Hi, the regional coastguard is about to tender for a six-rotor delivery drone, and I want us in it. Crews would fly it out to a swimmer and drop a folded life vest, well before the boat gets there. It carries up to 3 kg, lets go on command in the hover, and should hover for half an hour with that load. Count on 300 a year. Price weighs heavily in the scoring, so it has to cost us no more than about €7,000 to build.

It travels in a pickup. With whatever comes off taken off, the body has to stand in a bay 850 by 850 mm and 750 mm high, and the crew puts it together and changes batteries without tools. In the air it can be 2.5 m across the propeller tips, because that's the clear patch on their decks. Without a load it mustn't weigh more than 18 kg. It works in rain and salt spray but needn't float, and it touches down at up to 1 m/s. If one motor quits, it has to come down under control. Their vests hang from a webbing eye 6.4 mm wide, with an opening 5.4 by 17.4 mm. Their other drop gear bolts up with four M4 screws on a 60 mm square and plugs into a three-pin M8 socket, so we need to take that too.

We're a plastics and light-metal shop. We can't lay up or cut carbon, and I don't want hand-fitting on the line.

# The design

**Lift, span and energy**

I start with the rotors, because the half-hour hover drives everything else. I allow 15.5 kg empty plus 3 kg of load, so each rotor lifts 18.5 × 9.81 / 6 = 30 N. Large, slow propellers need the least power, and the 2.5 m span caps them. With 60 mm between neighbouring discs, 32-inch propellers would span about 2,560 mm. Thirty-inch ones fit, but they need arms about 50 mm longer, which makes the arms softer. I take 28-inch carbon propellers, 710 mm across, on centres about 773 mm from the middle. The span is about 2,250 mm.

A 710 mm disc at 30 N needs 169 W ideally. If propeller, motor and controller together reach 0.52, six of them draw about 1,950 W. Two 12-cell packs of 11 Ah hold 2 × 11 × 44.4 = 977 Wh, which is just half an hour. A third pack of 2.49 kg would bring the empty mass to 18.0 kg before its tray and straps, so I stay with two, in parallel.

Shaft torque in the hover is about 169 / 0.65 W at an estimated 2,400 rpm, or 1.0 N m. The motors give 1.2 N m continuously and 2 N m at peak. If one stops, the opposite one has to idle, and four rotors carry 45 N each. That takes about 1.6 N m and 13 A, inside the peak and the 20 A limit but above the continuous rating. That can serve only to descend, not to carry on with the job, and how long the motors stand the heat has to be worked out with their maker.

**Arms that come off**

The arms have to leave the body for the pickup. Folding them down is the obvious alternative. With a hinge at the same radius of 370 mm, the propeller hubs would stand some 66 mm outside it, making 872 mm across, and the power wires would flex at every fold. So the arms plug in. A 40 mm spigot enters 49 mm into a socket, and a captive M52 × 1.5 collar draws its flange home by hand in five turns. A dowel keeps the rotor upright. Its slot faces up on clockwise arms and down on the others, so in a place of the wrong hand an arm goes in only upside down, which the crew can't miss. Blind-mate contacts carry two power and three signal lines.

Each controller sits in its motor's pod, with a thermal pad between it and a ribbed aluminium cap. That keeps the three motor leads short and out of the coupling.

I size the arm for 70 N at the rotor, 415 mm from the coupling: 29 N m. Stiffness matters more than strength. At 3,500 rpm the rotor shakes the arm 58 times a second. A stock carbon tube of 41.275 × 38.1 mm, with a modulus of at least 70 GPa, gives 3EI/L³ = 167 N/mm over 366 mm. With about 0.68 kg at its end it first bends at 79 Hz, or at an estimated 68 Hz with the give of its end fittings. The same tube in aluminium is no stiffer and weighs 192 g against 110 g. We can't cut carbon, so the supplier delivers the tubes cut, drilled and painted. Aluminium fittings are bonded in, with glass beads in the epoxy to keep the carbon off the metal.

**Body**

A carbon shell would be lighter and stiffer, but we would have to buy it in at a price this tender won't carry. I mould two shells in glass-filled nylon with 2 mm walls. Their seam follows the six arm axes, so the sockets are laid into the lower shell and the upper one closes over them. Each socket is bonded and held by four screws.

The belly is taken by the load, so the packs go on top. They stand on a bent aluminium tray on six 45 mm standoffs, two of them beside the power inlets to take the push of the plugs. Below it a 1.21 mm aluminium floor carries the flight controller, the radios and the distribution board. A vacuum-formed ASA dome closes a 320 mm opening. Its tool is cheap, which suits 300 a year. Three draw latches press it on a foam gasket, and a 13 mm upstand behind the gasket stops water that gets past.

**Landing gear**

Retracting legs would add drives and cost, and the brief gives them nothing to do. I use four fixed bows of 7075-T6 tube, 12.7 × 1.4 mm, between two bent 6061 cross tubes and two skids. On slippery ground a bow yields at 503 MPa × 127 mm³ / 147 mm = 434 N. A touchdown at 1 m/s brings ½ × 15.5 × 1² = 7.8 J, and I estimate that the four legs and the cross tubes take 22 J before the legs yield.

**Letting go of the vest**

A hook under load needs a catch that holds the weight. A sliding pin is simpler: a 5 mm pin crosses an 8 mm gap in an aluminium fork, through the vest's eye. A servo draws it 14.4 mm by a crank and a link. When shut, crank and link lie in line, so the load can't drive the servo. With 3 kg on a dry pin, friction in the fork and in the eye starts at 0.63 × 2 × 29.4 = 37 N. I estimate that it grows to 54 N as the nose leaves the far finger and the slanting link presses the pin sideways. The lever is then 8.2 mm, which makes 0.44 N m. The servo is rated at 0.6 N m, and the pin runs in grease. The fork hangs from two bent sheets on the coastguard's 60 mm square, so the whole unit comes off for other gear.

**Wiring, assembly, service**

Each pack has its own XT90 inlet and 8 AWG feed to the distribution board, which has a 20 A fuse for each arm and two separate 5 V supplies for the flight controller. Arm wires run inside the tubes. The leads of the three rod antennas leave the shell through grommets to clamps on the arm roots.

The sockets go in first, then the upper shell, the landing gear, the floor with its electronics, the antenna clamps and mast, the camera and the release. The arms are built aside and plugged in. Balancing the rotors with putty would be handwork on the line, so each finished motor first goes to an outside firm, which balances it by machine. Tray, packs and dome follow, then the rod antennas and the propellers. A pod's cap comes off with three screws and brings the controller out with it.

**Check**

The larger packs, the stronger legs, the stiffer arms, the pull-out plug and the flat-slung vest called for below are not yet in the model that follows, and they hold up its release.

- 3 kg, dropped on command: the servo's rated torque covers even a dry pin; the drop itself is to be tested.
- Half an hour of hover: on paper only with the packs run flat. With a fifth kept in reserve it is about 24 minutes, so I count it as missed for normal use. If the drive reaches only 0.36, even flat packs last about 21 minutes. At the assumed 0.52, half an hour with a fifth in reserve takes 1,950 × 0.5 / 0.8 = 1,219 Wh, so each 2.49 kg pack must hold at least 610 Wh, in lithium-ion cells whose size, current and price are to be checked. A weaker drive or heavier legs and arms call for more, so the drive is to be tested first.
- €7,000: not costed. Moulded shells, fixed legs and stock tubes serve it, but parts, labour, outside balancing and the changes still to come have to be priced before we bid.
- 300 a year: the moulds, jigs and bought tubes are chosen for it. The line's hours for 1,800 arms a year are not worked out yet.
- No carbon work: met, since tubes and propellers come finished.
- No hand-fitting: met. Jigs, shoulders and pins set the joints, and an outside firm balances the rotors by machine, at extra cost.
- Bay: met, about 742 × 664 × 637 mm with the arms off, in 850 × 850 × 750 mm.
- No tools for arms and batteries: met, with collars, latches, straps and plugs, as long as the propellers stay on their arms.
- 2.5 m span: met, 2,250 mm.
- 18 kg: met at about 15.5 kg by adding up the pieces and wires. My budget was 13.35 kg with a vest, and the pieces alone come to 15.6 kg with one.
- Rain and spray: to be tested. The seals are not made for immersion. The open motors have mild steel rings, whose coating against salt must be settled with the maker.
- 1 m/s touchdown: missed on a single leg, and to be tested on all four. Coming down on a single leg may bend it, since one leg takes only a quarter of the 22 J, or 5.5 J. Bows and cross tubes must be made thicker until one leg takes ½ × 18.5 × 1² = 9.3 J, for a landing with the 3 kg still on board. But a stiffer leg pushes harder. With its foot 409 mm from the far strap and the straps 200 mm apart, a leg that yields at 434 N already presses the nylon belly with 434 × 409 / 200 = 890 N. Tubes, bends, skid joints and belly have to be worked out together.
- One motor out: to be tested, once the motors' heating at 1.6 N m is known. Heading can then no longer be steered independently of tilt, so the flight controller is set to give heading up and hold tilt and sink rate.
- Vest eye: met; 6.4 mm in an 8 mm gap, and a 5 mm pin in a 5.4 mm opening.
- Other drop gear: it bolts up and plugs in, with four M4 inserts on a 60 mm square and a three-pin M8 socket on the belly. The socket gives 12 V and a servo pulse; whether their gear takes these is to be asked of the coastguard.

The weak spot that stays open is the nylon shell. It gives far more than the arm tubes, so some of the body's own vibration may fall in the rotors' range, and the blades pass near 80 times a second in the loaded hover, close to the arm's own 68 to 79 Hz, and 80 × √(15.5 / 18.5) = 73 times in the empty one, right among them. So the arms must be made stiffer, by their tubes and the shell's ribs, until they bend well above those 80 Hz. The first aircraft then needs a ground vibration test before it flies. If it still finds a resonance there, the tubes or the shell's ribs must change again first. The vest hangs about 280 mm below the skids, so a load that isn't dropped lands first and can tip the aircraft. The vest must be slung flat in the 220 mm between release unit and ground, to be tried with the coastguard's own. The arming switch only blocks the throttle; unplugging the packs is the one way to isolate them. A sealed pull-out plug in the shell must cut both feeds; its four contacts for 45 A each, its seat in the wall and the path of the 8 AWG wires have to be worked out.

design.py (build123d, millimetres) builds the pieces and their assembly, and ends with product, the parts list, where each made piece names the folder of its shop programs. Its other words: bodies: what moves as one, the first standing still; joins: how the copies of a body hold; joints: a tree, each at 0 in the pose drawn; loops: pins that close a linkage; followers: pushed along until they touch; order: each copy with the way it comes from, and how far; show: about six seconds of the product at work; stands: false if it is held, hung or bolted down; yearly: how many are made in a year; spec: the ratings, loads, sizes and flows of such a product; drives: what moves each axis; tools: tool points with their payload; balances: it walks, flies, swims or balances; harnesses: wires and cables with their ends, holds and runs, cut to length. Part 1 of 3:

FILE: design.py
"""Rescue hexacopter: a closed shell, six plug-in arms, fixed skids and a drop unit for a life vest."""
import functools
from math import cos, hypot, pi, radians, sin, sqrt, tan

from build123d import *


DROP = 150  # the vest's fall, until its sling is well clear
HOVER = 752  # the arm axes meet this high up; heights below count from there
ARMS = range(6)
DIHEDRAL, POD_LEAN = 5, 3
PROP_ANGLES = (-38, -72, -49, -71, -67, 6)

# Shell and dome
WALL = 2
BELLY, RIM = -36, 66
FLANK = [(146, BELLY), (171, -32), (190, -21), (202, -2), (205, 16), (202, 36), (194, 54), (184, RIM)]
STUB_START, STUB_END, STUB_ROOT_R, STUB_END_R, STUB_BLEND = 170, 354, 38, 27, 22
HATCH_R, COAMING = 160, 13  # the coaming centres the dome
LIP, LIP_HIGH, LIP_END = 1.5, 5, 310  # the upper shell is bonded over this lip of the lower one
RIB, RIB_TOP, RING_RIB_R, BOSS_R = 1.0, -26, 136, 4.3
DOME_R, DOME_FOOT, DOME_TOP, DOME_WALL = 184, 177, 133, 1.55
GASKET, GASKET_SET, GASKET_R = 6, 3.8, (178, 183)  # soft foam, squeezed by a good third at the latches
DOME_Z = RIM + GASKET_SET
DOME_RISE = DOME_TOP - DOME_Z
DOME_SPHERE = (DOME_FOOT**2 + DOME_RISE**2) / (2 * DOME_RISE)
LAMP_Z, LAMP_HOLE = -9, 12.1
PORT_Z, PORT_AZIMUTHS, PORT_WINDOW = 16.5, (262.5, 277.5), (21, 11)
LATCH_Z, LATCH_AZIMUTHS, LATCH_SCREWS = 46, (270, 30, 150), (-3.1, 3.1)
LATCH_PIVOT, LATCH_THROW, LATCH_PAST_CENTRE, LATCH_OPEN = (0, 8, 8.5), 10, 2.5, 90
LATCH_W, LATCH_SHEET, BAIL_W, BAIL_WIRE, BAIL_OPEN = 10, 1.2, 13.4, 2, 150
KEEPER_SLOPE, KEEPER_SCREWS = 37, (-2.4, 2.4)
GROMMET_Z, GROMMET_AZIMUTHS, GROMMET_HOLE = -17, (339, 141, 219), 9
PAYLOAD_HOLES = [(x, y) for x in (-30, 30) for y in (-30, 30)]  # payload face: four M4 on a 60 square
VENT_AT = (0, -116)
BELLY_SOCKET, CAMERA_LEAD = (0, 18), (-96, -9)

# Arm coupling, along the arm from the socket's mouth
MOUTH = 370
BORE_R, SPIGOT_R, LAND_R, THREAD_R, THREAD_PITCH, COLLAR_TURNS = 20, 19.98, 24.8, 26, 1.5, 5  # 40 H8/f7, M52 x 1.5
SOCKET_DEPTH, SOCKET_LENGTH, SOCKET_THREAD, SPIGOT_DEPTH, FLANGE = 53, 55, 7.8, 49, 3
SOCKET_RELIEF, SOCKET_SHOULDER = 2.5, -15.2
STEP, STEP_DEPTH = 0.5, 11  # the bore is wider along the key slot, so that the seal passes the slot's edges untouched
STUB_SCREW_AT, STUB_SCREW_ANGLES, TUBE_SCREW_AT, TUBE_SCREW_ANGLES = -36, (60, 120, 240, 300), 21, (90, 270)
LANDS = [(-SOCKET_LENGTH, 6 - SOCKET_LENGTH), (STUB_SCREW_AT - 3, STUB_SCREW_AT + 3), (-22, SOCKET_SHOULDER)]
KEY_AT, KEY_SLOT, SEAL_AT, SEAL_GROOVE, SEAL_ROOT_R, WAIST_R = -7.5, 3.1, -15.5, 2, 18.8, 20.9
CONTACT_PIN = 8  # the key is in its slot before these pins reach their sockets
PEG, PEG_AT, NOTCH, NOTCH_DEPTH = 2, 17, 3.175, 2.5  # a peg and a rib set the two contact inserts in line with the key
LOCK_GROOVE = (24.65, -14.15, -11.5)  # its O-ring rubs in the collar's skirt and keeps it from shaking loose
GLUE = 0.15
COLLAR_R, COLLAR_SPAN = 28, (-15, 7)
TUBE_D, TUBE_BORE, TUBE_LENGTH = 41.275, 38.1, 360  # stock carbon tube, 1 5/8 x 1 1/2 inch
TUBE_SEAT_R = TUBE_BORE / 2 - GLUE  # epoxy with glass beads centres the tube, seals its ends and keeps the carbon off the aluminium
SOCKET_OUT = [(LAND_R - 0.5, -SOCKET_LENGTH), (LAND_R, 0.5 - SOCKET_LENGTH), (LAND_R, SOCKET_SHOULDER), (THREAD_R, SOCKET_SHOULDER), (THREAD_R, -1.2), (LAND_R, 0)]
SOCKET_IN = [(BORE_R + STEP + 0.6, 0), (BORE_R + STEP, -1.5), (BORE_R + STEP, -STEP_DEPTH), (BORE_R, -STEP_DEPTH - 1.5), (BORE_R, -SOCKET_DEPTH), (14, -SOCKET_DEPTH), (14, -SOCKET_LENGTH)]
SPIGOT_OUT = [(19.5, -SPIGOT_DEPTH), (SPIGOT_R, 1 - SPIGOT_DEPTH), (SPIGOT_R, -STEP_DEPTH), (SPIGOT_R + STEP, 1 - STEP_DEPTH), (SPIGOT_R + STEP, 0),
              (23.5, 0), (23.5, FLANGE), (TUBE_SEAT_R, FLANGE), (TUBE_SEAT_R, 42), (TUBE_SEAT_R - 0.5, 43)]
SPIGOT_IN = [(17.6, 43), (17.6, 27), (15.8, 25), (15.8, 17), (16.75, 15), (16.75, 1), (17.75, -1), (17.75, -17.5), (18.6, -19.5), (18.6, -SPIGOT_DEPTH)]
COLLAR_OUT = [(COLLAR_R - 0.6, COLLAR_SPAN[0]), (COLLAR_R, COLLAR_SPAN[0] + 0.6), (COLLAR_R, COLLAR_SPAN[1] - 2), (COLLAR_R - 2, COLLAR_SPAN[1])]
COLLAR_THREAD, COLLAR_RELIEF_R, COLLAR_LIP_R = COLLAR_TURNS * THREAD_PITCH, 26.3, 21

# Motor pod, from the point where the rotor's axis meets its seam
NECK_AT, POD_R, POD_WALL, POD_TOP, POD_BOTTOM = 733, 52, 1.5, 47, -37
POD_CROWN = [(POD_R, 0), (50.6, 24), (47.2, POD_TOP)]
NECK_LENGTH, NECK_CONE, NECK_R, NECK_BLEND = 30, (-33, 17), (22, 24.2), 4
CAP_R, CAP, CAP_OPENING_R, CAP_SEAL, CAP_SEAL_SET = 42.5, 2.28, 38, 3, 2
CAP_GROOVE, CAP_GROOVE_DEPTH, CAP_GROOVE_PITCH, CAP_GROOVE_R = 2.381, 1.1, 4, 38
LENS_AT, LENS_R = 22, 8
POST_R, POST_ANGLES, POST_LENGTH, SPACER, GAP_PAD = 30, (90, 210, 330), 50, 4, 5  # the pad is squeezed to the spacers' length
BOARD, ESC_R, PAD_AT = 1.6, 36.5, 4
ESC_Z = POD_BOTTOM + CAP + SPACER
PLATE, PLATE_R, PLATE_Z = 2.66, 49, ESC_Z + BOARD + POST_LENGTH  # a bulkhead between the open motor and the dry controller
PHASE_AT, PHASE_HOLE, DRAIN, DRAIN_ANGLES = 37, 14, 3, (150, 210)

# Motor mount, along the arm from the tube's end: a sleeve in the tube, with a tongue that carries the motor plate
MOUNT_OUT = [(TUBE_SEAT_R - 0.5, -28), (TUBE_SEAT_R, -27), (TUBE_SEAT_R, 0), (20.6, 0), (20.6, 5), (23.5, 6.5), (23.5, 22)]
MOUNT_IN = [(15.8, 22), (15.8, -11), (17.7, -13), (17.7, -28)]
TONGUE_ROOT, TONGUE_Z, MOUNT_SCREWS = 3.5, 13, (-42.5, -33.5)
NECK_SCREW_AT, NECK_SCREW_ANGLES = -8, (155, 205)

# Motor, from the underside of its base
MOTOR_HOLES_R, PROP_HOLES_R = 20, 11.5  # four M4 on a 40 circle, four M3 on a 23 circle
BEARING_Z, BEARING_W, SHAFT_R, SEAT_R = (5.5, 18), 6, 6, 23.99 / 2  # 6901: 12 x 24 x 6, in a seat 24 M7
BASE_TOP = BEARING_Z[1] + BEARING_W
SLOTS, POLES, STACK, STACK_Z, STATOR_R, STATOR_BORE_R, AIR_GAP = 36, 42, 10, 7, 40.5, 27, 0.35
ROTOR_R, RING_R, RING_Z, BELL_FLOOR, BELL_TOP = 43.5, 42.5, (5.5, 23), 25.5, 33
BASE_POCKET_R, BASE_VENT, BELL_VENTS = (14.5, 25), 8, (29, 8, 16)
MOTOR_SCREW_ANGLES, VENT_ANGLES = range(0, 360, 90), range(45, 360, 90)
CHANNEL, CHANNEL_DEPTH = 11.113, 3.5  # two channels under the base let air in to the vents, and water out
BASE_OUT = [(28, 0), (28.5, 0.5), (28.5, STACK_Z), (STATOR_BORE_R - 0.03, STACK_Z), (STATOR_BORE_R - 0.03, 17.5), (26.5, 18), (14.5, 18), (14.5, BASE_TOP)]
BASE_IN = [(SEAT_R + 0.3, BASE_TOP), (SEAT_R, BASE_TOP - 0.3), (SEAT_R, BEARING_Z[1]), (11, BEARING_Z[1]), (11, BEARING_Z[0] + BEARING_W), (SEAT_R, BEARING_Z[0] + BEARING_W), (SEAT_R, 0.5), (SEAT_R + 0.5, 0)]
BELL_OUT = [(RING_R - 0.33, 20.5), (RING_R - 0.03, 20.8), (RING_R - 0.03, RING_Z[1]), (ROTOR_R, RING_Z[1]), (ROTOR_R, 25), (17.5, 28), (15.5, 30), (15.5, BELL_TOP)]
BELL_IN = [(7.6, BELL_TOP), (7.6, 31.3), (SHAFT_R + 0.3, 31.3), (SHAFT_R, 31), (SHAFT_R, BELL_FLOOR), (17, BELL_FLOOR), (41, 23), (41, 20.5)]
JOURNAL, BELL_SEAT = 11.99, 12.04  # g6, so that it slides through the bearings; u6 in the bell
SHAFT_OUT = [(5.5, BEARING_Z[0]), (JOURNAL / 2, BEARING_Z[0] + 0.5), (JOURNAL / 2, 25), (BELL_SEAT / 2, BELL_FLOOR), (BELL_SEAT / 2, 31.3),
             (7.5, 31.3), (7.5, 32.8), (4.97, 32.8), (4.97, 38.5), (4.5, 39)]
SHAFT_TAP, SHAFT_TAP_DEPTH, SHAFT_DRILL, SHAFT_DRILL_DEPTH = 5, 11, 4.2, 20
END_WASHER = (5.3, 15, 1.2)  # ISO 7093; screwed to the shaft's end, it carries the thrust into the lower inner ring
WAVE_SPRING = (12.2, 15.8, 0.25, 1.8)  # between the bell and the upper inner ring, it preloads both bearings

# Propeller 28 x 9.2; rows: radius, leading edge, trailing edge, thickness, rise
PROP_PITCH, HUB, HUB_R, PILOT, DISC = 234, 7, 15.5, 10, 2.28
BLADE = [(18, 17, -17, 6, 0), (42, 15, -15, 6, 0), (70, 18, -25, 5.2, 1), (105, 21, -40, 4.4, 3), (145, 21, -42, 3.8, 5), (195, 19, -36, 3.2, 7),
         (250, 16, -27, 2.6, 9), (300, 13, -19, 2.1, 11), (335, 10, -14, 1.7, 12), (349, 4, -12, 1.5, 12.4), (355, -3, -11, 1.3, 12.6)]
BLADE_EDGE = 0.8

# Landing gear
HOOP_Y, CROSS_D, CROSS_WALL, CROSS_HALF, CROSS_BEND, CROSS_R, CROSS_END = 75, 17.462, 2.3, 126, 43, 35, 35
LEG_D, LEG_WALL, LEG_R, LEG_START, LEG_TOP, LEG_FOOT = 12.7, 1.4, 456, 52, 34, 39
SKID_WALL, RUBBER_BORE, SADDLE, SADDLE_SET = 1.2, 12, 3, 2.4
LEG_PIN, LEG_PIN_LENGTH, LEG_PIN_AT = 3, 18, 26  # it sets the depth and the turn of the bonded leg
CROSS_Z = BELLY - SADDLE_SET - CROSS_D / 2
SKID_X = CROSS_HALF + LEG_START * cos(radians(CROSS_BEND)) + LEG_R * (1 - sin(radians(CROSS_BEND)))
FOOT_Z = CROSS_Z - LEG_START * sin(radians(CROSS_BEND)) - LEG_R * cos(radians(CROSS_BEND)) - LEG_FOOT
SKID_Z, SKID_LENGTH = FOOT_Z - 8, 624
TEE_R, TEE_HALF, TEE_HEIGHT, TEE_WEB, TEE_GAP = 8.6, 26, 52, 3.5, 0.3
TEE_SCREWS = [(y, z) for y in (-12.5, 12.5) for z in (14, 31, 44)]
STRAP_X, STRAP_W, STRAP, STRAP_BEND, STRAP_HOLE, STRAP_HOLE_D, STRAP_FOOT = 100, 14, 0.91, 1, 17, 4.8, 23
STRAP_HOLES = [(x, y + d) for x in (-STRAP_X, STRAP_X) for y in (-HOOP_Y, HOOP_Y) for d in (-STRAP_HOLE, STRAP_HOLE)]
SKID_SLEEVE_D, SKID_SLEEVE, END_CAP_DEPTH = 16, 2 * (HOOP_Y - TEE_HALF) - 1, 12

# Antennas: the arm that carries each, the side of its shelf
CLAMPED = [(0, -1), (2, 1), (4, 1)]
CLAMP_AT, CLAMP_W, CLAMP_R, CLAMP_EAR, CLAMP_EAR_H, CLAMP_SCREW, CLAMP_GAP = 249, 14, 36.5, 46, 6, 41.5, 0.5
SHELF_Z, SHELF, SHELF_HOLE, MAST_SEAT = -42, 3, 32, 43
JACK_HOLE = 6.5  # SMA bulkhead, 1/4-36
MAST, MAST_R, MAST_BORE, MAST_STUD, MAST_COLLAR = 72, 8, 6, 9, (10, 10)
STUD_R, STUD_HOLE, STUD_FLAT, STUD_FLAT_W, SET_SCREW_AT = 4.98, 10, 4.4, 5.556, 3.5  # set screws on two flats in line hold the compass's heading
DISH_R, DISH_HUB, DISH_HOLES_R, DISH_ANGLES = 52, 9.5, 35, (90, 210, 330)
MAST_OUT = [(STUD_R - 0.5, -MAST_STUD), (STUD_R, 0.5 - MAST_STUD), (STUD_R, 0), (MAST_COLLAR[0], 0), MAST_COLLAR, (MAST_R, MAST_COLLAR[1] + 2),
            (MAST_R, MAST), (STUD_R, MAST), (STUD_R, MAST + MAST_STUD - 0.5), (STUD_R - 0.5, MAST + MAST_STUD)]
DISH_OUT = [(9.5, 0), (10, 0.5), (10, 6.5), (22, DISH_HUB - 1.6), (DISH_R, DISH_HUB - 1.6), (DISH_R, DISH_HUB)]

# Release unit; rows: height, width, depth, corner radius
HEAD = [(BELLY, 102, 94, 44), (-90, 103.5, 95.2, 44), (-100, 115.8, 95.8, 32), (-104, 116, 96, 32)]
HOUSING = [(-104.3, 116, 96, 32), (-245, 113.2, 93.2, 30.6)]
CASE_WALL, SLOT_HALF, SLOT_TOP, SLOT_FLARE, SPRUE_HOLE = 2, 6, -176, 3.8, 8
PIN_Y, PIN_Z, PIN_D, PIN_BODY, PIN_PLAY = -10, -222, 5, 8, 0.1  # the pin, its wrist and the crank screw run in waterproof PTFE grease
PIN_TIP, PIN_SHOULDER, PIN_TAIL, PIN_SLOT, PIN_SLOT_END = -10, 10.5, 22, 2, 14.5
PIN_OUT = [(0.8, PIN_TIP), (PIN_D / 2, PIN_TIP + 2.5), (PIN_D / 2, PIN_SHOULDER), (PIN_BODY / 2 - 0.5, PIN_SHOULDER), (PIN_BODY / 2, PIN_SHOULDER + 0.5), (PIN_BODY / 2, PIN_TAIL)]
WRIST_X, CRANK, CRANK_TURN, LINK, LINK_T = 18, 7.5, 150, 17, 1.52  # the link lies in the pin's own plane
SERVO_X = WRIST_X + LINK + CRANK
STROKE = CRANK * (1 - cos(radians(CRANK_TURN))) + LINK - sqrt(LINK**2 - (CRANK * sin(radians(CRANK_TURN))) ** 2)
FORK_Y, FORK_FOOT, FORK_CORNER, THROAT_Z, GUIDE = (-15.5, -4.5), HOUSING[1][0] + CASE_WALL, 3.5, PIN_Z + 9, (10, 27.5)  # an eye pushed up to the throat lies before the pin
FORK = [(-20, FORK_FOOT), (-6.5, FORK_FOOT), (-4, FORK_FOOT + 6), (-4, THROAT_Z), (4, THROAT_Z), (4, FORK_FOOT + 6), (6.5, FORK_FOOT), (52, FORK_FOOT),
        (52, -230), (GUIDE[1], -230), (GUIDE[1], -194), (52, -194), (52, -180), (28, -158), (-12, -158), (-20, -180)]
FORK_BOLTS, FORK_FEET = [(-5, -164), (20, -164)], (-15, 22)
FORK_WINDOWS, FORK_WINDOW = [(-7, -199), (15, -199), (4, -181), (25, -180)], 16
WELL_PLAY, WELL_FLARE = 0.4, 1.6  # the housing closes the fork's sides, and its mouth leads the eye in
SERVO_HOLES = [(SERVO_X + x, PIN_Z + z) for x in (-5, 5) for z in (-14, 34)]  # standard servo: 48 x 10
SERVO_POST, HANGER, HANGER_BEND = 8, 1.52, 2
CAMERA, CAMERA_AT, BRACKET = (112, 60, 40), (-115, -12), 3.04
BRACKET_HOLES = [(x, y) for x in (-130, -70) for y in (-50, 26)]
CAMERA_HOLES = [(CAMERA_AT[0] + x, CAMERA_AT[1] + y) for x in (-32, 32) for y in (-20, 20)]

# Decks
FLOOR_Z, FLOOR, FLOOR_R, PILLAR, TRAY, PAD = -24, 1.21, 146, 45, 2.28, 1
PILLARS, FLOOR_SCREWS = ([(RING_RIB_R * cos(radians(a)), RING_RIB_R * sin(radians(a))) for a in angles] for angles in ((30, 150, 210, 330, 68, 112), (252, 288)))
DECK = FLOOR_Z + FLOOR
TRAY_Z = DECK + PILLAR
PACK, PACK_X, PACK_Z, BAND_Y, BAND = (91, 206, 61), 50, TRAY_Z + TRAY + PAD, 55, (20, 1.2)
STOP_X, STOP_W, STOP_HIGH, STOP_BEND, BUFFER_SET = 74, 24, 24, 2.5, 2.7  # bent-up ends with rubber buffers hold the packs lengthwise
STOP_Y = PACK[1] / 2 + BUFFER_SET
INLETS, INLET_WINDOW, INLET_HOLES = [(-24, 132), (24, 132)], (23, 12), (-16, 16)  # a standoff beside each inlet takes the push and pull of its plug
PDB_FLAT, PDB_ENDS, PDB_POST, PDB_HOLES = 66, (16, 24), 7, [(x, y) for x in (-57, 57) for y in (-33, 33)]
PDB_Z = DECK + PDB_POST
PDB_SIGNAL_SIDES = (-1, -1, 1, 1, -1, 1)
PILOT_AT, PILOT_SIZE, DAMPER = (0, -116), (60, 40, 16), 5
DAMPERS = [(PILOT_AT[0] + x, PILOT_AT[1] + y) for x in (-23, 23) for y in (-13, 13)]
RADIOS, RADIO, RADIO_HOLES = [(30, 118), (-30, 118)], (24, 40, 10), (-14, 14)
PILOT_SOCKETS = {"outputs": (-8, 12, 10), "power": (9, 12, 6), "reserve": (8, 0, 5), "telemetry": (-21, 0, 4), "control": (22, 12, 3), "satellite": (21, 0, 4),
                 "usb": (-16, -12, 4), "lamp": (0, -12, 3), "switch": (16, -12, 2)}  # x, y, pins
RADIO_SOCKET = (0, -6, 4)
TIE_R, SIDE_TIES, MAST_TIE = 122, (128, 46), (88, -98)

UP = (Align.CENTER, Align.CENTER, Align.MIN)
DOWN = (Align.CENTER, Align.CENTER, Align.MAX)
ALONG = Rot(0, 90, 0)


def polar(r, angle):
    return r * cos(radians(angle)), r * sin(radians(angle))


def outline(points, plane=Plane.XZ):
    """A closed polygon as a face; on XZ it is the half section of a round piece."""
    return plane * Face(Wire.make_polygon([Vector(*p) for p in points]))


def ring(inner, outer, z0, z1):
    return outline([(inner, z0), (outer, z0), (outer, z1), (inner, z1)])


def arm_axis(k):
    """X runs out along arm k."""
    return Rot(0, 0, 60 * k) * Rot(0, -DIHEDRAL, 0)


def stub_radius(x):
    return STUB_ROOT_R + (STUB_END_R - STUB_ROOT_R) * (x - STUB_START) / (STUB_END - STUB_START)


def radial(angle, r, z):
    """A place on a round piece, with Z pointing outward."""
    return Rot(0, 0, angle) * Pos(r, 0, z) * ALONG


def stub_screws(angles=STUB_SCREW_ANGLES):
    return [arm_axis(k) * Pos(MOUTH, 0, 0) * ALONG * radial(a, stub_radius(MOUTH + STUB_SCREW_AT - 2), STUB_SCREW_AT) for k in ARMS for a in angles]


# ---------------------------------------------------------------- body

def flank(inset=0.0):
    """The body's side line from belly to rim, set in by inset."""
    line = Edge.make_spline([Vector(*p) for p in FLANK], tangents=[Vector(1, 0), Vector(-1, 1)])
    if not inset:
        return line
    points = [line @ (k / 12) + (line % (k / 12)).rotate(Axis.Z, 90) * inset for k in range(12)]
    return Edge.make_spline([*points, Vector(FLANK[-1][0] - inset * tan(pi / 8), RIM - inset)], tangents=[line % 0, line % 1])


@functools.cache
def on_wall(azimuth, z):
    """A place on the body's side: Z points out of the wall, Y up along it."""
    line = flank()
    u = min((k / 400 for k in range(401)), key=lambda u: abs((line @ u).Y - z))
    at, way = line @ u, line % u
    return Rot(0, 0, azimuth) * Plane((at.X, 0, at.Y), x_dir=(0, 1, 0), z_dir=(way.Y, 0, -way.X)).location


def latch_screws(azimuths=LATCH_AZIMUTHS):
    return [on_wall(a + aside, LATCH_Z) for a in azimuths for aside in LATCH_SCREWS]


def keeper_screws(azimuths=LATCH_AZIMUTHS):
    """Places on the dome's outer face, with Z pointing out of it."""
    return [Pos(0, 0, DOME_RISE - DOME_SPHERE) * Rot(0, 0, a + aside) * Rot(0, KEEPER_SLOPE, 0) * Pos(0, 0, DOME_SPHERE + DOME_WALL) for a in azimuths for aside in KEEPER_SCREWS]


@functools.cache
def hull(inset=0.0):
    """Body and six blended stubs as one solid."""
    with BuildPart() as p:
        with BuildSketch(Plane.YZ):
            with BuildLine():
                side = flank(inset)
                add(side)
                Polyline(side @ 1, (0, RIM - inset), (0, BELLY + inset), side @ 0)
            make_face()
        revolve()
        with Locations([arm_axis(k) * Pos(STUB_START, 0, 0) * ALONG for k in ARMS]):
            Cone(STUB_ROOT_R - inset, STUB_END_R - inset, STUB_END - STUB_START, align=UP)
        fillet([e for e in p.edges().filter_by(GeomType.BSPLINE) if abs((e @ 0.5).X) > 1], STUB_BLEND + inset)
    return p.part


@functools.cache
def above_seam(reach=600):
    """All that lies above the shell's seam, which follows the six arm axes."""
    with BuildPart() as p:
        with BuildSketch(Plane.XY.offset(reach * tan(radians(DIHEDRAL)))) as brim:
            RegularPolygon(reach, 6, major_radius=False, rotation=30)
        loft([Vertex(0, 0, 0), brim.sketch.face()], ruled=True)
        extrude(brim.sketch.face(), 200, dir=(0, 0, 1))
    return p.part


def port_windows():
    w, h = (v / 2 for v in PORT_WINDOW)
    with BuildPart() as p:
        for azimuth in PORT_AZIMUTHS:
            extrude(outline([(-w, -h), (w, -h), (w + 0.3, 0), (w, h), (-w, h), (-w - 0.3, 0)], Plane(on_wall(azimuth, PORT_Z))), 5, both=True)
    return p.solids()


@functools.cache
def shell():
    """The hollow hull, with the seats of the arm sockets and the two ports."""
    seat_r = LAND_R + GLUE
    with BuildPart() as seats:
        for start, end in LANDS:
            a, b = MOUTH + start, min(MOUTH + end, STUB_END)
            foot = min(b + 0.5, STUB_END)
            revolve(outline([(seat_r, a + 1), (seat_r, b - (b < STUB_END)), (stub_radius(foot) - WALL / 2, foot), (stub_radius(a) - WALL / 2, a - 0.5)]))
    with BuildPart() as p:
        add(hull())
        add(hull(WALL), mode=Mode.SUBTRACT)
        with Locations([arm_axis(k) * ALONG for k in ARMS]):
            add(seats.part)
        add(port_windows(), mode=Mode.SUBTRACT)
    return p.part


def seam_plan(inset):
    """The hull's outline at the seam, seen from above."""
    ends = (STUB_START, STUB_END)
    with BuildSketch() as s:
        Circle(max(r for r, _ in FLANK) - inset)
        with PolarLocations(0, len(ARMS)):
            Polygon(*[(x * cos(radians(DIHEDRAL)), side * (stub_radius(x) - inset)) for side in (-1, 1) for x in ends[::-side]], align=None)
        fillet([v for v in s.vertices() if hypot(v.X, v.Y) < LIP_END], STUB_BLEND + inset)
    return s.sketch.face()


def seam_lip():
    inset = WALL + GLUE + LIP
    with BuildPart() as p:
        Cone(LIP_END + 4, LIP_END, 80)
        loft([Pos(0, 0, z) * seam_plan(inset + draft) for z, draft in ((-41, 0.6), (41, -0.2))], ruled=True, mode=Mode.SUBTRACT)
        add(Pos(0, 0, LIP_HIGH) * above_seam(), mode=Mode.SUBTRACT)
        add(hull(WALL / 2), mode=Mode.INTERSECT)
        add(above_seam() - hull(WALL + GLUE), mode=Mode.SUBTRACT)
        add(port_windows(), mode=Mode.SUBTRACT)
    return p.part


def lower_moulding():
    root = BELLY + WALL / 2
    with BuildPart() as ribs:
        inner_ring = hypot(*PAYLOAD_HOLES[0])
        section = [(-RIB / 2 - 0.15, BELLY), (RIB / 2 + 0.15, BELLY), (RIB / 2, RIB_TOP), (-RIB / 2, RIB_TOP)]
        for angle in range(0, 360, 30):
            extrude(outline(section, Plane.YZ.rotated((0, 0, angle)).offset(inner_ring)), 160, dir=(*polar(1, angle), 0))
        for r in (inner_ring, RING_RIB_R):
            revolve(outline([(r + y, z) for y, z in section]))
        add(hull(WALL / 2), mode=Mode.INTERSECT)
    with BuildPart() as p:
        add(shell())
        add(above_seam(), mode=Mode.SUBTRACT)
        add(ribs.part)
        add(seam_lip())
        belly_holes, floor_holes = PAYLOAD_HOLES + STRAP_HOLES + BRACKET_HOLES, PILLARS + FLOOR_SCREWS
        for spots, less, bottom, top in ((belly_holes, 0, BELLY, RIB_TOP), (floor_holes, 0, BELLY + WALL, FLOOR_Z), (PDB_HOLES, 0.5, BELLY + WALL, FLOOR_Z)):
            with Locations([(x, y, root) for x, y in spots]):
                Cone(BOSS_R - less + 0.2, BOSS_R - less, top - root, align=UP)
            with Locations([(x, y, bottom) for x, y in spots]):
                Cylinder(2.5 - less, 14, align=UP, mode=Mode.SUBTRACT)
        with BuildSketch(Plane.XY.offset(BELLY)):
            for spots, d in (([BELLY_SOCKET], 8.1), ([CAMERA_LEAD], GROMMET_HOLE), ([(x, VENT_AT[1]) for x in (-14, 14)], 8)):
                with Locations(spots):
                    Circle(d / 2)
        extrude(amount=WALL, mode=Mode.SUBTRACT)
    return p.part


def lower_shell_holes():
    return [(s, 2.7) for s in stub_screws((60, 300))] + [(on_wall(270, LAMP_Z), LAMP_HOLE)] + [(on_wall(a, GROMMET_Z), GROMMET_HOLE) for a in GROMMET_AZIMUTHS]


def upper_shell_holes():
    mast = arm_axis(0) * Pos(CLAMP_AT, 0, 0) * Plane.YZ.location * MAST_FOOT * Pos(0, 0, stub_radius(CLAMP_AT) - MAST_SEAT)
    return [(s, 2.7) for s in stub_screws((120, 240))] + [(s, 3.2) for s in latch_screws()] + [(mast, 7)]


def upper_moulding():
    with BuildPart() as gussets:  # they carry the rim on both sides of each stub
        for angle in (60 * k + side for k in ARMS for side in (-20, 20)):
            section = [(-RIB / 2, 40), (RIB / 2, 40), (RIB / 2 + 0.25, RIM), (-RIB / 2 - 0.25, RIM)]
            extrude(outline(section, Plane.YZ.rotated((0, 0, angle)).offset(HATCH_R)), 50, dir=(*polar(1, angle), 0))
        revolve(outline([(0, 38), (204, 38), (HATCH_R + 1, RIM), (0, RIM)]), mode=Mode.SUBTRACT)
        add(hull(WALL / 2), mode=Mode.INTERSECT)
    with BuildPart() as p:
        add(shell())
        add(above_seam(), mode=Mode.INTERSECT)
        add(gussets.part)
        with Locations((0, 0, RIM)):
            Cone(HATCH_R + WALL + 0.2, HATCH_R + WALL, COAMING, align=UP)
        with Locations((0, 0, RIM - WALL)):
            Cone(HATCH_R + 0.2, HATCH_R, COAMING + WALL, align=UP, mode=Mode.SUBTRACT)
    return p.part


def drilled(moulding, holes):
    with BuildPart() as p:
        add(moulding)
        add([Solid.make_cylinder(d / 2, 8, Plane(place).offset(-4)) for place, d in holes], mode=Mode.SUBTRACT)
    return p.part


def make_lower_shell():
    return drilled(lower_moulding(), lower_shell_holes())


def make_upper_shell():
    return drilled(upper_moulding(), upper_shell_holes())


def dome_form(t, brim=DOME_R, base=-5):
    """The solid under the dome's inner face (t = 0) or outer face (t = wall), from its flange."""
    foot = (DOME_FOOT + t * DOME_RISE / DOME_FOOT, t)
    with BuildPart() as p:
        with BuildSketch(Plane.XZ) as s:
            with BuildLine():
                Polyline((0, DOME_RISE + t), (0, base), (brim, base), (brim, t), foot)
                TangentArc((0, DOME_RISE + t), foot, tangent=(1, 0))
            make_face()
            fillet(s.vertices().sort_by_distance(foot)[0], 4 - t)
        revolve()
    return p.part


def make_dome():
    with BuildPart() as p:
        add(dome_form(DOME_WALL))
        add(dome_form(0, DOME_R + 5, -6), mode=Mode.SUBTRACT)
    return drilled(p.part, [(s, 3.2) for s in keeper_screws()])


def make_dome_gasket():
    with BuildPart() as p:
        revolve(ring(*GASKET_R, 0, GASKET))
    return p.part


def make_floor():
    with BuildPart() as p:
        with BuildSketch():
            Circle(FLOOR_R)
            Circle(52, mode=Mode.SUBTRACT)
            with Locations([polar(101, a) for a in (30, 150, 210, 330)]):
                Circle(26, mode=Mode.SUBTRACT)
            with PolarLocations(82, 6):
                Circle(20, mode=Mode.SUBTRACT)
            with Locations(PILOT_AT, (0, -76), (0, 76), (0, 118)):
                Circle(15, mode=Mode.SUBTRACT)
            with PolarLocations(TIE_R, 6), Locations((0, -5), (0, 5)):
                RectangleRounded(6, 3, 1, mode=Mode.SUBTRACT)
            with Locations(*GridLocations(2 * SIDE_TIES[0], 2 * SIDE_TIES[1], 2, 2), MAST_TIE), Locations((-3.5, 0), (3.5, 0)):
                RectangleRounded(3, 6, 1, mode=Mode.SUBTRACT)
            for spots, d in ((PILLARS + FLOOR_SCREWS, 4.5), (PDB_HOLES + [(x, y + v) for x, y in RADIOS for v in RADIO_HOLES], 3.4)):
                with Locations(spots):
                    Circle(d / 2, mode=Mode.SUBTRACT)
        extrude(amount=FLOOR)
    return p.part


def pack_windows(less=0):
    with BuildSketch() as s:
        RectangleRounded(78 - less, 84 - less, 8)
        with GridLocations(1, 158, 1, 2):
            SlotOverall(70 - less, 20 - less)
    return s.sketch


def tray_flat(reach):
    """The tray's blank, with its four tabs reaching to y = reach."""
    windows = pack_windows()
    half = [(94, -96), (126, -76), (126, -58), (100, -30), (100, 30), (126, 58), (126, 76), (94, 96), (50, 96), (62, 144)]
    with BuildSketch() as s:
        Polygon(*half, *[(-x, y) for x, y in half[::-1]], align=None)
        fillet(s.vertices(), 8)
        with Locations((-STOP_X, 0), (STOP_X, 0)):
            Rectangle(STOP_W, 2 * reach)
        with Locations((-PACK_X, 0), (PACK_X, 0)):
            add(windows, mode=Mode.SUBTRACT)
            with GridLocations(PACK[0] + 2.8, 2 * BAND_Y, 2, 2):
                RectangleRounded(3, BAND[0] + 3, 1, mode=Mode.SUBTRACT)
        with Locations((0, 108)):
            SlotOverall(70, 18, mode=Mode.SUBTRACT)
        with Locations(INLETS):
            RectangleRounded(*INLET_WINDOW, 1, mode=Mode.SUBTRACT)
            with Locations([(x, 0) for x in INLET_HOLES]):
                Circle(1.7, mode=Mode.SUBTRACT)
        with Locations(PILLARS):
            Circle(2.25, mode=Mode.SUBTRACT)
    return s.sketch.face()


def make_battery_tray():
    flat = STOP_Y - STOP_BEND
    with BuildPart() as stop:
        with BuildSketch(Plane.YZ), Locations((0, STOP_HIGH)):
            RectangleRounded(2 * (STOP_Y + TRAY), 2 * STOP_HIGH, STOP_BEND + TRAY)
            RectangleRounded(2 * STOP_Y, 2 * (STOP_HIGH - TRAY), STOP_BEND, mode=Mode.SUBTRACT)
            Rectangle(3 * STOP_Y, STOP_HIGH, align=(Align.CENTER, Align.MIN), mode=Mode.SUBTRACT)
            Rectangle(2 * flat, 2 * STOP_HIGH, mode=Mode.SUBTRACT)
        extrude(amount=STOP_W / 2, both=True)
    with BuildPart() as p:
        extrude(tray_flat(flat), TRAY)
        with Locations((-STOP_X, 0), (STOP_X, 0)):
            add(stop.part)
    return p.part


def make_battery_pad():
    with BuildPart() as p:
        with BuildSketch():
            RectangleRounded(PACK[0] - 0.6, PACK[1], 5)
            add(pack_windows(4), mode=Mode.SUBTRACT)
        extrude(amount=PAD)
    return p.part


def pdb_corners():
    """A hexagon with a flat toward each arm; its front point is cut off for the signal sockets, its rear one squared for the two feeds."""
    front, rear = PDB_ENDS
    side, end, step = ((2 * PDB_FLAT - x) * tan(pi / 6) for x in (PDB_FLAT, front, rear))
    right = [(front, -end), (PDB_FLAT, -side), (PDB_FLAT, side), (rear, step), (rear, end + 8)]
    return right + [(-x, y) for x, y in right[::-1]]


def make_distribution_board():
    with BuildPart() as p:
        with BuildSketch():
            Polygon(*pdb_corners(), align=None)
            with Locations(PDB_HOLES):
                Circle(1.6, mode=Mode.SUBTRACT)
        extrude(amount=BOARD)
    return p.part


# ---------------------------------------------------------------- arms

def make_arm_socket():
    with BuildPart() as p:
        revolve(outline(SOCKET_OUT + SOCKET_IN))
        for (_, start), (end, _) in zip(LANDS, LANDS[1:]):
            revolve(ring(WAIST_R, THREAD_R, start, end), mode=Mode.SUBTRACT)
        revolve(ring(LOCK_GROOVE[0], THREAD_R, *LOCK_GROOVE[1:]), mode=Mode.SUBTRACT)
        revolve(ring(LAND_R, THREAD_R, -SOCKET_THREAD - SOCKET_RELIEF, -SOCKET_THREAD), mode=Mode.SUBTRACT)
        with Locations((PEG_AT, 0, -SOCKET_DEPTH)):
            Cylinder(PEG / 2 + 0.05, SOCKET_LENGTH - SOCKET_DEPTH, align=DOWN, mode=Mode.SUBTRACT)
        with Locations([radial(a, LAND_R, STUB_SCREW_AT) for a in STUB_SCREW_ANGLES]):
            Cylinder(1.25, 12, mode=Mode.SUBTRACT)
        with BuildSketch(Plane.YZ):
            SlotCenterToCenter(2 * (1 - KEY_AT), KEY_SLOT, rotation=90)
        extrude(amount=THREAD_R + 1, mode=Mode.SUBTRACT)
    return p.part


def make_arm_spigot():
    with BuildPart() as p:
        revolve(outline(SPIGOT_OUT + SPIGOT_IN))
        revolve(ring(SEAL_ROOT_R, BORE_R, SEAL_AT - SEAL_GROOVE / 2, SEAL_AT + SEAL_GROOVE / 2), mode=Mode.SUBTRACT)
        with Locations([radial(a, TUBE_SEAT_R, TUBE_SCREW_AT) for a in TUBE_SCREW_ANGLES]):
            Cylinder(1.25, 8, mode=Mode.SUBTRACT)
        with Locations(radial(0, BORE_R, KEY_AT)):
            Cylinder(1.49, 8, mode=Mode.SUBTRACT)
        with BuildSketch(Plane.YZ), Locations((0, -SPIGOT_DEPTH)):
            SlotCenterToCenter(2 * NOTCH_DEPTH, NOTCH, rotation=90)
        extrude(amount=BORE_R, mode=Mode.SUBTRACT)
    return p.part


def make_arm_collar():
    low, high = COLLAR_SPAN
    bore = [(COLLAR_LIP_R + 0.5, high), (COLLAR_LIP_R, high - 0.5), (COLLAR_LIP_R, FLANGE), (COLLAR_RELIEF_R, FLANGE), (COLLAR_RELIEF_R, 0), (THREAD_R, 0),
            (THREAD_R, -COLLAR_THREAD), (COLLAR_RELIEF_R, -COLLAR_THREAD), (COLLAR_RELIEF_R, low + 1), (COLLAR_RELIEF_R + 0.5, low)]
    with BuildPart() as p:
        revolve(outline(COLLAR_OUT + bore))
    return p.part


def tube_holes():
    rows = ((TUBE_SCREW_ANGLES, TUBE_SCREW_AT - FLANGE), (NECK_SCREW_ANGLES, TUBE_LENGTH + NECK_SCREW_AT))
    return [(radial(a, TUBE_D / 2, z), 2.7) for angles, z in rows for a in angles]


def make_arm_tube():  # its supplier cuts it to length, drills it and paints it
    with BuildPart() as p:
        revolve(ring(TUBE_BORE / 2, TUBE_D / 2, 0, TUBE_LENGTH))
    return drilled(p.part, tube_holes())


NECK = Pos(-POD_R, 0, 0) * Rot(0, POD_LEAN, 0)  # the arm's axis as the pod sees it
POD_ON_MOUNT = (NECK * ALONG).inverse()


def make_motor_mount():
    with BuildPart() as p:
        revolve(outline(MOUNT_OUT + MOUNT_IN))
        with Locations(POD_ON_MOUNT):
            with Locations((-POD_R, 0, PLATE_Z)):
                Box(30, 60, 10, align=(Align.MIN, Align.CENTER, Align.MIN), mode=Mode.SUBTRACT)
            with Locations((TONGUE_ROOT - POD_R, 0, TONGUE_Z)):
                Box(30, 60, 50, align=(Align.MIN, Align.CENTER, Align.MAX), mode=Mode.SUBTRACT)
            with Locations([(x, 0, PLATE_Z) for x in MOUNT_SCREWS]):
                Cylinder(2, 8, align=DOWN, mode=Mode.SUBTRACT)
        with Locations([radial(a, TUBE_SEAT_R, NECK_SCREW_AT) for a in NECK_SCREW_ANGLES]):
            Cylinder(1.25, 8, mode=Mode.SUBTRACT)
    return p.part


def neck_screws():
    """They pin the pod's top and the tube to the motor mount"""
    r = NECK_R[0] + (NECK_R[1] - NECK_R[0]) * (NECK_SCREW_AT + 2 - NECK_CONE[0]) / (NECK_CONE[1] - NECK_CONE[0])
    return [NECK * ALONG * radial(a, r, NECK_SCREW_AT) for a in NECK_SCREW_ANGLES]


@functools.cache
def pod_form(side, inset=0.0):
    """The barrel with its blended neck, for the top (1) or the bottom (-1); it runs on past the seam."""
    r = POD_R - inset
    with BuildPart() as p:
        with BuildSketch(Plane.XZ) as s:
            if side > 0:
                with BuildLine():
                    crown = ThreePointArc((50.2 - inset, -40), *[(x - inset, z) for x, z in POD_CROWN[::2]])
                    Polyline(crown @ 1, (0, POD_TOP), (0, -40), crown @ 0)
                make_face()
            else:
                lean, low = tan(radians(1)), POD_BOTTOM + inset
                Polygon((0, low), (r + low * lean, low), (r + 40 * lean, 40), (0, 40), align=None)
                fillet(s.vertices().sort_by_distance((r, low))[0], 7 - inset)
        revolve()
        with Locations(NECK * Pos(NECK_CONE[0], 0, 0) * ALONG):
            if inset < POD_WALL:
                Cone(NECK_R[0] - inset, NECK_R[1] - inset, NECK_CONE[1] - NECK_CONE[0], align=UP)
            else:
                Cylinder(TUBE_D / 2 + GLUE, NECK_CONE[1] - NECK_CONE[0], align=UP)
        if not inset:
            fillet(p.edges().filter_by(GeomType.BSPLINE), NECK_BLEND)
        split(bisect_by=Plane((NECK * Pos(-NECK_LENGTH, 0, 0)).position, z_dir=(1, 0, -side * tan(radians(3.5)))))
    return p.part


def above_pod_seam(reach=150):
    rise = (reach - POD_R) * tan(radians(POD_LEAN))
    return Solid.extrude(outline([(-reach, rise), (-POD_R, 0), (reach, 0), (reach, reach), (-reach, reach)], Plane.XZ.offset(reach)), (0, 2 * reach, 0))


def pod_ribs(profile, angles, draft):
    """Thin upright ribs of one side view; they thicken upward if draft is positive."""
    z0, z1 = min(z for _, z in profile), max(z for _, z in profile)
    low, high = (RIB / 2 + max(0, way * draft) * (z1 - z0) / 100 for way in (-1, 1))
    with BuildPart() as p:
        for angle in angles:
            extrude(outline([(-low, z0), (low, z0), (high, z1), (-high, z1)], Plane.YZ.rotated((0, 0, angle)).offset(40)), 15, dir=(*polar(1, angle), 0))
        revolve(outline(profile), mode=Mode.INTERSECT)
    return p.part


def pod_top_moulding():  # the pod is two mouldings on a tube
    seat = PLATE_Z + PLATE
    with BuildPart() as p:
        add(pod_form(1))
        add(pod_form(1, POD_WALL), mode=Mode.SUBTRACT)
        add(above_pod_seam(), mode=Mode.INTERSECT)
        add(pod_ribs([(46.6, seat), (50, seat), (48.9, 33), (47.2, 43), (46.3, 43)], range(15, 360, 30), 1))  # the motor plate bears on these
    return p.part


def pod_top_holes():
    return [(radial(a, POD_CROWN[1][0], PLATE_Z + PLATE + DRAIN / 2), DRAIN) for a in DRAIN_ANGLES] + [(s, 2.7) for s in neck_screws()]


def make_pod_top():
    return drilled(pod_top_moulding(), pod_top_holes())


def make_pod_bottom():
    ledge, recess = POD_BOTTOM + CAP + CAP_SEAL_SET, CAP_R + 0.3
    with BuildPart() as p:
        add(pod_form(-1))
        add(pod_form(-1, POD_WALL), mode=Mode.SUBTRACT)
        add(above_pod_seam(), mode=Mode.SUBTRACT)
        revolve(outline([(0, POD_BOTTOM + 1), (recess + POD_WALL + 0.2, POD_BOTTOM + 1), (recess + POD_WALL, ledge + POD_WALL), (0, ledge + POD_WALL)]))
        revolve(outline([(0, POD_BOTTOM), (recess + 0.2, POD_BOTTOM), (recess, ledge), (CAP_OPENING_R, ledge), (CAP_OPENING_R + 0.2, ledge + 4), (0, ledge + 4)]), mode=Mode.SUBTRACT)
        tongue = [(47.2, -35.5), (49.6, -33.5), (50.8, -30), (51.2, -0.5), (50.25, -0.5), (49.7, 4), (48, 4)]
        add(pod_ribs(tongue, (45, 135, 225, 315), -1))  # these locate the top
    return p.part


def make_motor_plate():
    with BuildPart() as p:
        with BuildSketch():
            Circle(PLATE_R)
            with Locations((PHASE_AT, 0)):
                Circle(PHASE_HOLE / 2, mode=Mode.SUBTRACT)
            with Locations([polar(MOTOR_HOLES_R, a) for a in MOTOR_SCREW_ANGLES] + [(x, 0) for x in MOUNT_SCREWS]):
                Circle(2.25, mode=Mode.SUBTRACT)
            with Locations([polar(POST_R, a) for a in POST_ANGLES]):
                Circle(1.25, mode=Mode.SUBTRACT)
        extrude(amount=PLATE)
    return p.part


def cap_grooves():
    """The cooling grooves as (x, y from, y to); they stop short of the lens and the screws."""
    islands = [(LENS_AT, 0, LENS_R + 3)] + [(*polar(POST_R, a), 5) for a in POST_ANGLES]
    grooves = []
    for x in range(-36, 37, CAP_GROOVE_PITCH):
        end = sqrt(CAP_GROOVE_R**2 - x**2)
        stops = sorted([-end, end] + [cy + way * sqrt(r**2 - (x - cx) ** 2) for cx, cy, r in islands if abs(x - cx) < r for way in (-1, 1)])
        grooves += [(x, round(a, 1), round(b, 1)) for a, b in zip(stops[::2], stops[1::2]) if b - a > 4]
    return grooves


def make_pod_cap():
    with BuildPart() as p:
        with BuildSketch():
            Circle(CAP_R)
            with Locations((LENS_AT, 0)):
                Circle(LENS_R, mode=Mode.SUBTRACT)
            with Locations([polar(POST_R, a) for a in POST_ANGLES]):
                Circle(1.5, mode=Mode.SUBTRACT)
        extrude(amount=CAP)
        with BuildSketch():
            for x, a, b in cap_grooves():
                with Locations((x, (a + b) / 2)):
                    SlotCenterToCenter(b - a, CAP_GROOVE, rotation=90)
        extrude(amount=CAP_GROOVE_DEPTH, mode=Mode.SUBTRACT)
    return p.part


def make_cap_seal():
    with BuildPart() as p:
        revolve(ring(CAP_OPENING_R, CAP_R, 0, CAP_SEAL))
    return p.part


def make_lamp_lens():
    r = LENS_R - 0.05
    with BuildPart() as p:
        with BuildSketch(Plane.XZ):
            with BuildLine():
                Polyline((0, -CAP - 1.2), (0, -1.6), (r - 1.8, -1), (r - 1.5, 1.2), (r + 1.5, 1.2), (r + 1.55, 0), (r, 0), (r - 0.05, -CAP))
                TangentArc((0, -CAP - 1.2), (r - 0.05, -CAP), tangent=(1, 0))
            make_face()
        revolve()
    return p.part


def make_thermal_pad():
    with BuildPart() as p:
        with BuildSketch():
            RectangleRounded(14, 48, 2)
        extrude(amount=GAP_PAD)
    return p.part


def make_speed_controller():
    with BuildPart() as p:
        with BuildSketch():
            Circle(ESC_R)
            with Locations([polar(POST_R, a) for a in POST_ANGLES]):
                Circle(1.35, mode=Mode.SUBTRACT)
        extrude(amount=BOARD)
    return p.part


# ---------------------------------------------------------------- motors and propellers

def make_motor_base():
    with BuildPart() as p:
        revolve(outline(BASE_OUT + BASE_IN))
        revolve(ring(*BASE_POCKET_R, STACK_Z, 18), mode=Mode.SUBTRACT)
        for angles, d in ((MOTOR_SCREW_ANGLES, 4), (VENT_ANGLES, BASE_VENT)):
            with Locations([polar(MOTOR_HOLES_R, a) for a in angles]):
                Cylinder(d / 2, STACK_Z, align=UP, mode=Mode.SUBTRACT)
        for angle in VENT_ANGLES[:2]:
            Box(2 * STATOR_R, CHANNEL, CHANNEL_DEPTH, rotation=(0, 0, angle), align=UP, mode=Mode.SUBTRACT)
    return p.part


def make_rotor_bell():  # balanced to G6.3 with its shaft and magnet ring, by epoxy putty inside the rim
    r, count, d = BELL_VENTS
    with BuildPart() as p:
        revolve(outline(BELL_OUT + BELL_IN))
        with PolarLocations(r, count):
            Cylinder(d / 2, BELL_TOP, align=UP, mode=Mode.SUBTRACT)
        with PolarLocations(PROP_HOLES_R, 4, 45):
            Cylinder(1.5, BELL_TOP, align=UP, mode=Mode.SUBTRACT)
    return p.part

def make_motor_shaft():
    r, low = SHAFT_DRILL / 2, BEARING_Z[0]
    bore = [(0, SHAFT_DRILL_DEPTH), (r, SHAFT_DRILL_DEPTH - r * tan(radians(20))), (r, SHAFT_TAP_DEPTH), (SHAFT_TAP / 2, SHAFT_TAP_DEPTH), (SHAFT_TAP / 2, 0)]
    with BuildPart() as p:
        revolve(outline(SHAFT_OUT + [(0, SHAFT_OUT[-1][1])] + [(x, low + z) for x, z in bore]))
    return p.part


def make_wave_spring():
    bore, outside, thick, high = WAVE_SPRING
    with BuildPart() as wave:
        for angle in range(0, 121, 15):
            with BuildSketch(Plane.XZ.rotated((0, 0, angle))), Locations(((bore + outside) / 4, (high - thick) / 2 * sin(radians(3 * angle)))):
                Rectangle((outside - bore) / 2, thick)
        loft()
    with BuildPart() as p:
        with PolarLocations(0, 3):
            add(wave.part)
    return p.part


def make_stator_core():
    with BuildPart() as p:
        with BuildSketch():
            Circle(STATOR_R)
            with PolarLocations(0, SLOTS, 180 / SLOTS):
                Polygon((30, -1.5), (39.2, -2.3), (39.6, -0.8), (41, -0.8), (41, 0.8), (39.6, 0.8), (39.2, 2.3), (30, 1.5), align=None, mode=Mode.SUBTRACT)
            Circle(STATOR_BORE_R, mode=Mode.SUBTRACT)
        extrude(amount=STACK)
    return p.part


def make_stator_winding():
    with BuildPart() as coil:
        with BuildSketch(Plane.YZ.offset(31)), Locations((0, STACK / 2)):
            RectangleRounded(5.2, STACK + 5, 2)
            Rectangle(2.3, STACK, mode=Mode.SUBTRACT)
        extrude(amount=7.5)
    with BuildPart() as p:
        revolve(ring(30, 32, -3, -1.5))
        with PolarLocations(0, SLOTS):
            add(coil.part)
    return p.part


def make_magnet_ring():
    with BuildPart() as p:
        revolve(ring(RING_R, ROTOR_R, *RING_Z))
        with BuildSketch(Plane.XY.offset(STACK_Z - 0.5)), PolarLocations(STATOR_R + AIR_GAP, POLES):
            Rectangle(2, 5, align=(Align.MIN, Align.CENTER))
        extrude(amount=STACK + 1)
    return p.part


def blade_section(x, lead, trail, thick, rise):
    """A cambered section across the blade, set to the propeller's pitch; it lies flat at the hub."""
    r = abs(x)
    twist = min(max((r - BLADE[0][0]) / 65, 0), 1)
    slope = twist * PROP_PITCH / (2 * pi * max(r, 95))
    way = 1 if lead > trail else -1

    def skin(side):
        points = []
        for u in (0, 0.03, 0.12, 0.3, 0.5, 0.7, 0.88, 0.97, 1):
            y = lead + (trail - lead) * u
            full = (1 - twist) * (4 * u * (1 - u)) ** 0.5 + twist * 2.6 * sqrt(u) * (1 - u)
            camber = twist * 0.14 * abs(lead - trail) * u * (1 - u)
            points.append(Vector(x, y, HUB / 2 + rise + way * y * slope + camber + side * (BLADE_EDGE + (thick - BLADE_EDGE) * full) / 2))
        return Edge.make_spline(points, parameters=list(range(9)))

    back, face = skin(1), skin(-1)
    if way < 0:
        back, face = (Edge.make_spline([e.geom_adaptor().Value(k).Coord() for k in range(8, -1, -1)], parameters=list(range(9))) for e in (back, face))
    return Face(Wire([back, Edge.make_line(back @ 1, face @ 1), face, Edge.make_line(face @ 0, back @ 0)]))


@functools.cache
def blades(hand):
    """Both blades from tip to tip; hand 1 turns anticlockwise seen from above."""
    rows = [(end * r, end * hand * lead, end * hand * trail, t, rise) for end in (-1, 1) for r, lead, trail, t, rise in BLADE[::end]]
    return Solid.make_loft([blade_section(*row).outer_wire() for row in rows])


def make_propeller(hand):
    with BuildPart() as p:
        add(blades(hand))
        revolve(outline([(0, 0), (HUB_R, 0), (HUB_R + 0.3, HUB / 2), (HUB_R, HUB), (0, HUB)]))
        Cylinder(PILOT / 2, HUB, align=UP, mode=Mode.SUBTRACT)
        with PolarLocations(PROP_HOLES_R, 4, 45):
            Cylinder(1.7, HUB, align=UP, mode=Mode.SUBTRACT)
    return p.part


def make_clamp_disc():
    with BuildPart() as p:
        with BuildSketch():
            Circle(HUB_R + 1)
            Circle(PILOT / 2, mode=Mode.SUBTRACT)
            with PolarLocations(PROP_HOLES_R, 4, 45):
                Circle(1.7, mode=Mode.SUBTRACT)
        extrude(amount=DISC)
    return p.part


# ---------------------------------------------------------------- landing gear

def bent_tube(path, d, wall, pins):
    with BuildPart() as p:
        with BuildSketch(Plane(path @ 0, z_dir=path % 0)):
            Circle(d / 2)
            Circle(d / 2 - wall, mode=Mode.SUBTRACT)
        sweep(path=path)
        with Locations(pins):
            Cylinder(LEG_PIN / 2, 2 * d, mode=Mode.SUBTRACT)
    return p.part


def cross_path():
    dx, dz = polar(CROSS_END + CROSS_R * tan(radians(CROSS_BEND / 2)), -CROSS_BEND)
    with BuildLine(Plane.XZ) as path:
        FilletPolyline((-CROSS_HALF - dx, dz), (-CROSS_HALF, 0), (CROSS_HALF, 0), (CROSS_HALF + dx, dz), radius=CROSS_R)
    return path.wire()


def cross_pins():
    """The pins that hold the legs, as the cross tube sees them."""
    x, z = polar(LEG_PIN_AT, -CROSS_BEND)
    return [Pos(side * (CROSS_HALF + x), 0, z) * Rot(90, 0, 0) for side in (-1, 1)]


def leg_pin():
    return Pos(-SKID_X, 0, CROSS_Z - FOOT_Z) * cross_pins()[1]


def make_cross_tube():
    return bent_tube(cross_path(), CROSS_D, CROSS_WALL, cross_pins())


def make_leg_bow():
    with BuildLine(Plane.XZ) as path:
        Line((0, 0), (0, LEG_FOOT))
        dx, dz = polar(LEG_R, 90 - CROSS_BEND)
        TangentArc((0, LEG_FOOT), (dx - LEG_R, LEG_FOOT + dz), tangent=(0, 1))
        PolarLine((dx - LEG_R, LEG_FOOT + dz), LEG_TOP, direction=polar(1, 180 - CROSS_BEND))
    return bent_tube(path.wire(), LEG_D, LEG_WALL, [leg_pin()])


def make_skid():
    with BuildPart() as p:
        revolve(ring(LEG_D / 2 - SKID_WALL, LEG_D / 2, -SKID_LENGTH / 2, SKID_LENGTH / 2))
    return p.part


def make_skid_sleeve():
    with BuildPart() as p:
        revolve(ring(RUBBER_BORE / 2, SKID_SLEEVE_D / 2, -SKID_SLEEVE / 2, SKID_SLEEVE / 2))
    return p.part


def make_skid_cap():
    with BuildPart() as p:
        with BuildSketch(Plane.XZ):
            with BuildLine():
                Polyline((0, 5), (0, 0), (RUBBER_BORE / 2 - 0.1, 0), (RUBBER_BORE / 2, -END_CAP_DEPTH), (8, -END_CAP_DEPTH), (9, -3))
                TangentArc((0, 5), (9, -3), tangent=(1, 0))
            make_face()
        revolve()
    return p.part


def tee_form():
    """Z points away from the split; X runs along the skid and Y up the leg."""
    with BuildPart() as p:
        with BuildSketch() as web:
            Polygon((-TEE_HALF + 2, 0), (TEE_HALF - 2, 0), (17, 20), (17, TEE_HEIGHT - 3), (-17, TEE_HEIGHT - 3), (-17, 20), align=None)
            fillet(web.vertices().group_by(Axis.Y)[-1], 4)
        extrude(amount=TEE_WEB, taper=2)
        end = TEE_R * tan(radians(4))
        Cylinder(TEE_R, 2 * TEE_HALF, rotation=(0, 90, 0))
        Cylinder(TEE_R - 0.2, TEE_HEIGHT, rotation=(-90, 0, 0), align=UP)
        extrude(outline([(-TEE_HALF, TEE_GAP), (TEE_HALF, TEE_GAP), (TEE_HALF - end, TEE_R + 1), (end - TEE_HALF, TEE_R + 1)]), 60, both=True, mode=Mode.INTERSECT)
        split(bisect_by=Plane((0, TEE_HEIGHT, 0), z_dir=(0, -1, -0.07)))
    return p.part


def make_tee_half():
    with BuildPart() as p:
        add(tee_form())
        Cylinder(LEG_D / 2, 2 * TEE_HALF, rotation=(0, 90, 0), mode=Mode.SUBTRACT)
        with Locations(Pos(0, FOOT_Z - SKID_Z, 0) * Rot(-90, 0, 0)):
            Cylinder(LEG_D / 2, TEE_HEIGHT, align=UP, mode=Mode.SUBTRACT)
            Cone(4.5, LEG_D / 2, FOOT_Z - SKID_Z, align=DOWN, mode=Mode.SUBTRACT)
        with Locations(TEE_SCREWS):
            Cylinder(1.7, 2 * TEE_R, mode=Mode.SUBTRACT)
    return p.part


def make_gear_saddle():  # the strap squeezes the cross tube onto it
    with BuildPart() as p:
        with BuildSketch():
            RectangleRounded(STRAP_W, STRAP_W, 2)
        extrude(amount=SADDLE)
    return p.part


def make_gear_strap():
    r, bend = CROSS_D / 2, STRAP_BEND
    with BuildPart() as p:
        with BuildSketch(Plane.YZ) as s:
            Rectangle(2 * STRAP_FOOT, STRAP, align=(Align.CENTER, Align.MAX))
            for size, mode in ((r + STRAP, Mode.ADD), (r, Mode.SUBTRACT)):
                Rectangle(2 * size, r + SADDLE_SET, align=(Align.CENTER, Align.MAX), mode=mode)
                with Locations((0, -r - SADDLE_SET)):
                    Circle(size, mode=mode)
            Rectangle(2 * STRAP_FOOT, r, align=(Align.CENTER, Align.MIN), mode=Mode.SUBTRACT)
            for way in (-1, 1):
                fillet(s.vertices().sort_by_distance((way * (r + STRAP), -STRAP))[0], bend)
                fillet(s.vertices().sort_by_distance((way * r, 0))[0], bend + STRAP)
        extrude(amount=STRAP_W / 2, both=True)
        with Locations((0, -STRAP_HOLE), (0, STRAP_HOLE)):
            Cylinder(STRAP_HOLE_D / 2, 4, mode=Mode.SUBTRACT)
    return p.part


# ---------------------------------------------------------------- antenna clamps

def clamp_sketch(up, side=0):
    """Half a clamp, seen along the arm: the upper one has the mast's seat, the lower one a shelf on that side."""
    with BuildSketch() as s:
        Circle(CLAMP_R)
        Rectangle(2 * CLAMP_EAR, 2 * CLAMP_EAR_H)
        if up > 0:
            Rectangle(20, MAST_SEAT + 1, align=(Align.CENTER, Align.MIN))
        else:
            foot = [(-4, -30), (-4, SHELF_Z - SHELF), (SHELF_HOLE + 7, SHELF_Z - SHELF), (SHELF_HOLE + 7, SHELF_Z), (16, SHELF_Z), (16, -30)]
            Polygon(*[(side * y, z) for y, z in foot[::side]], align=None)
        fillet([v for v in s.vertices() if abs(hypot(v.X, v.Y) - CLAMP_R) < 0.01 and v.Y * up > 1] + [v for v in s.vertices() if (v.X, v.Y) == (side * 16, SHELF_Z)], 3.3)
        with Locations((0, up * (CLAMP_GAP + 50))):
            Rectangle(100, 100, mode=Mode.INTERSECT)
    return s.sketch.face()


MAST_FOOT = Pos(0, MAST_SEAT, 0) * Rot(DIHEDRAL - 90, 0, 0)  # plumb, as the clamp sees it
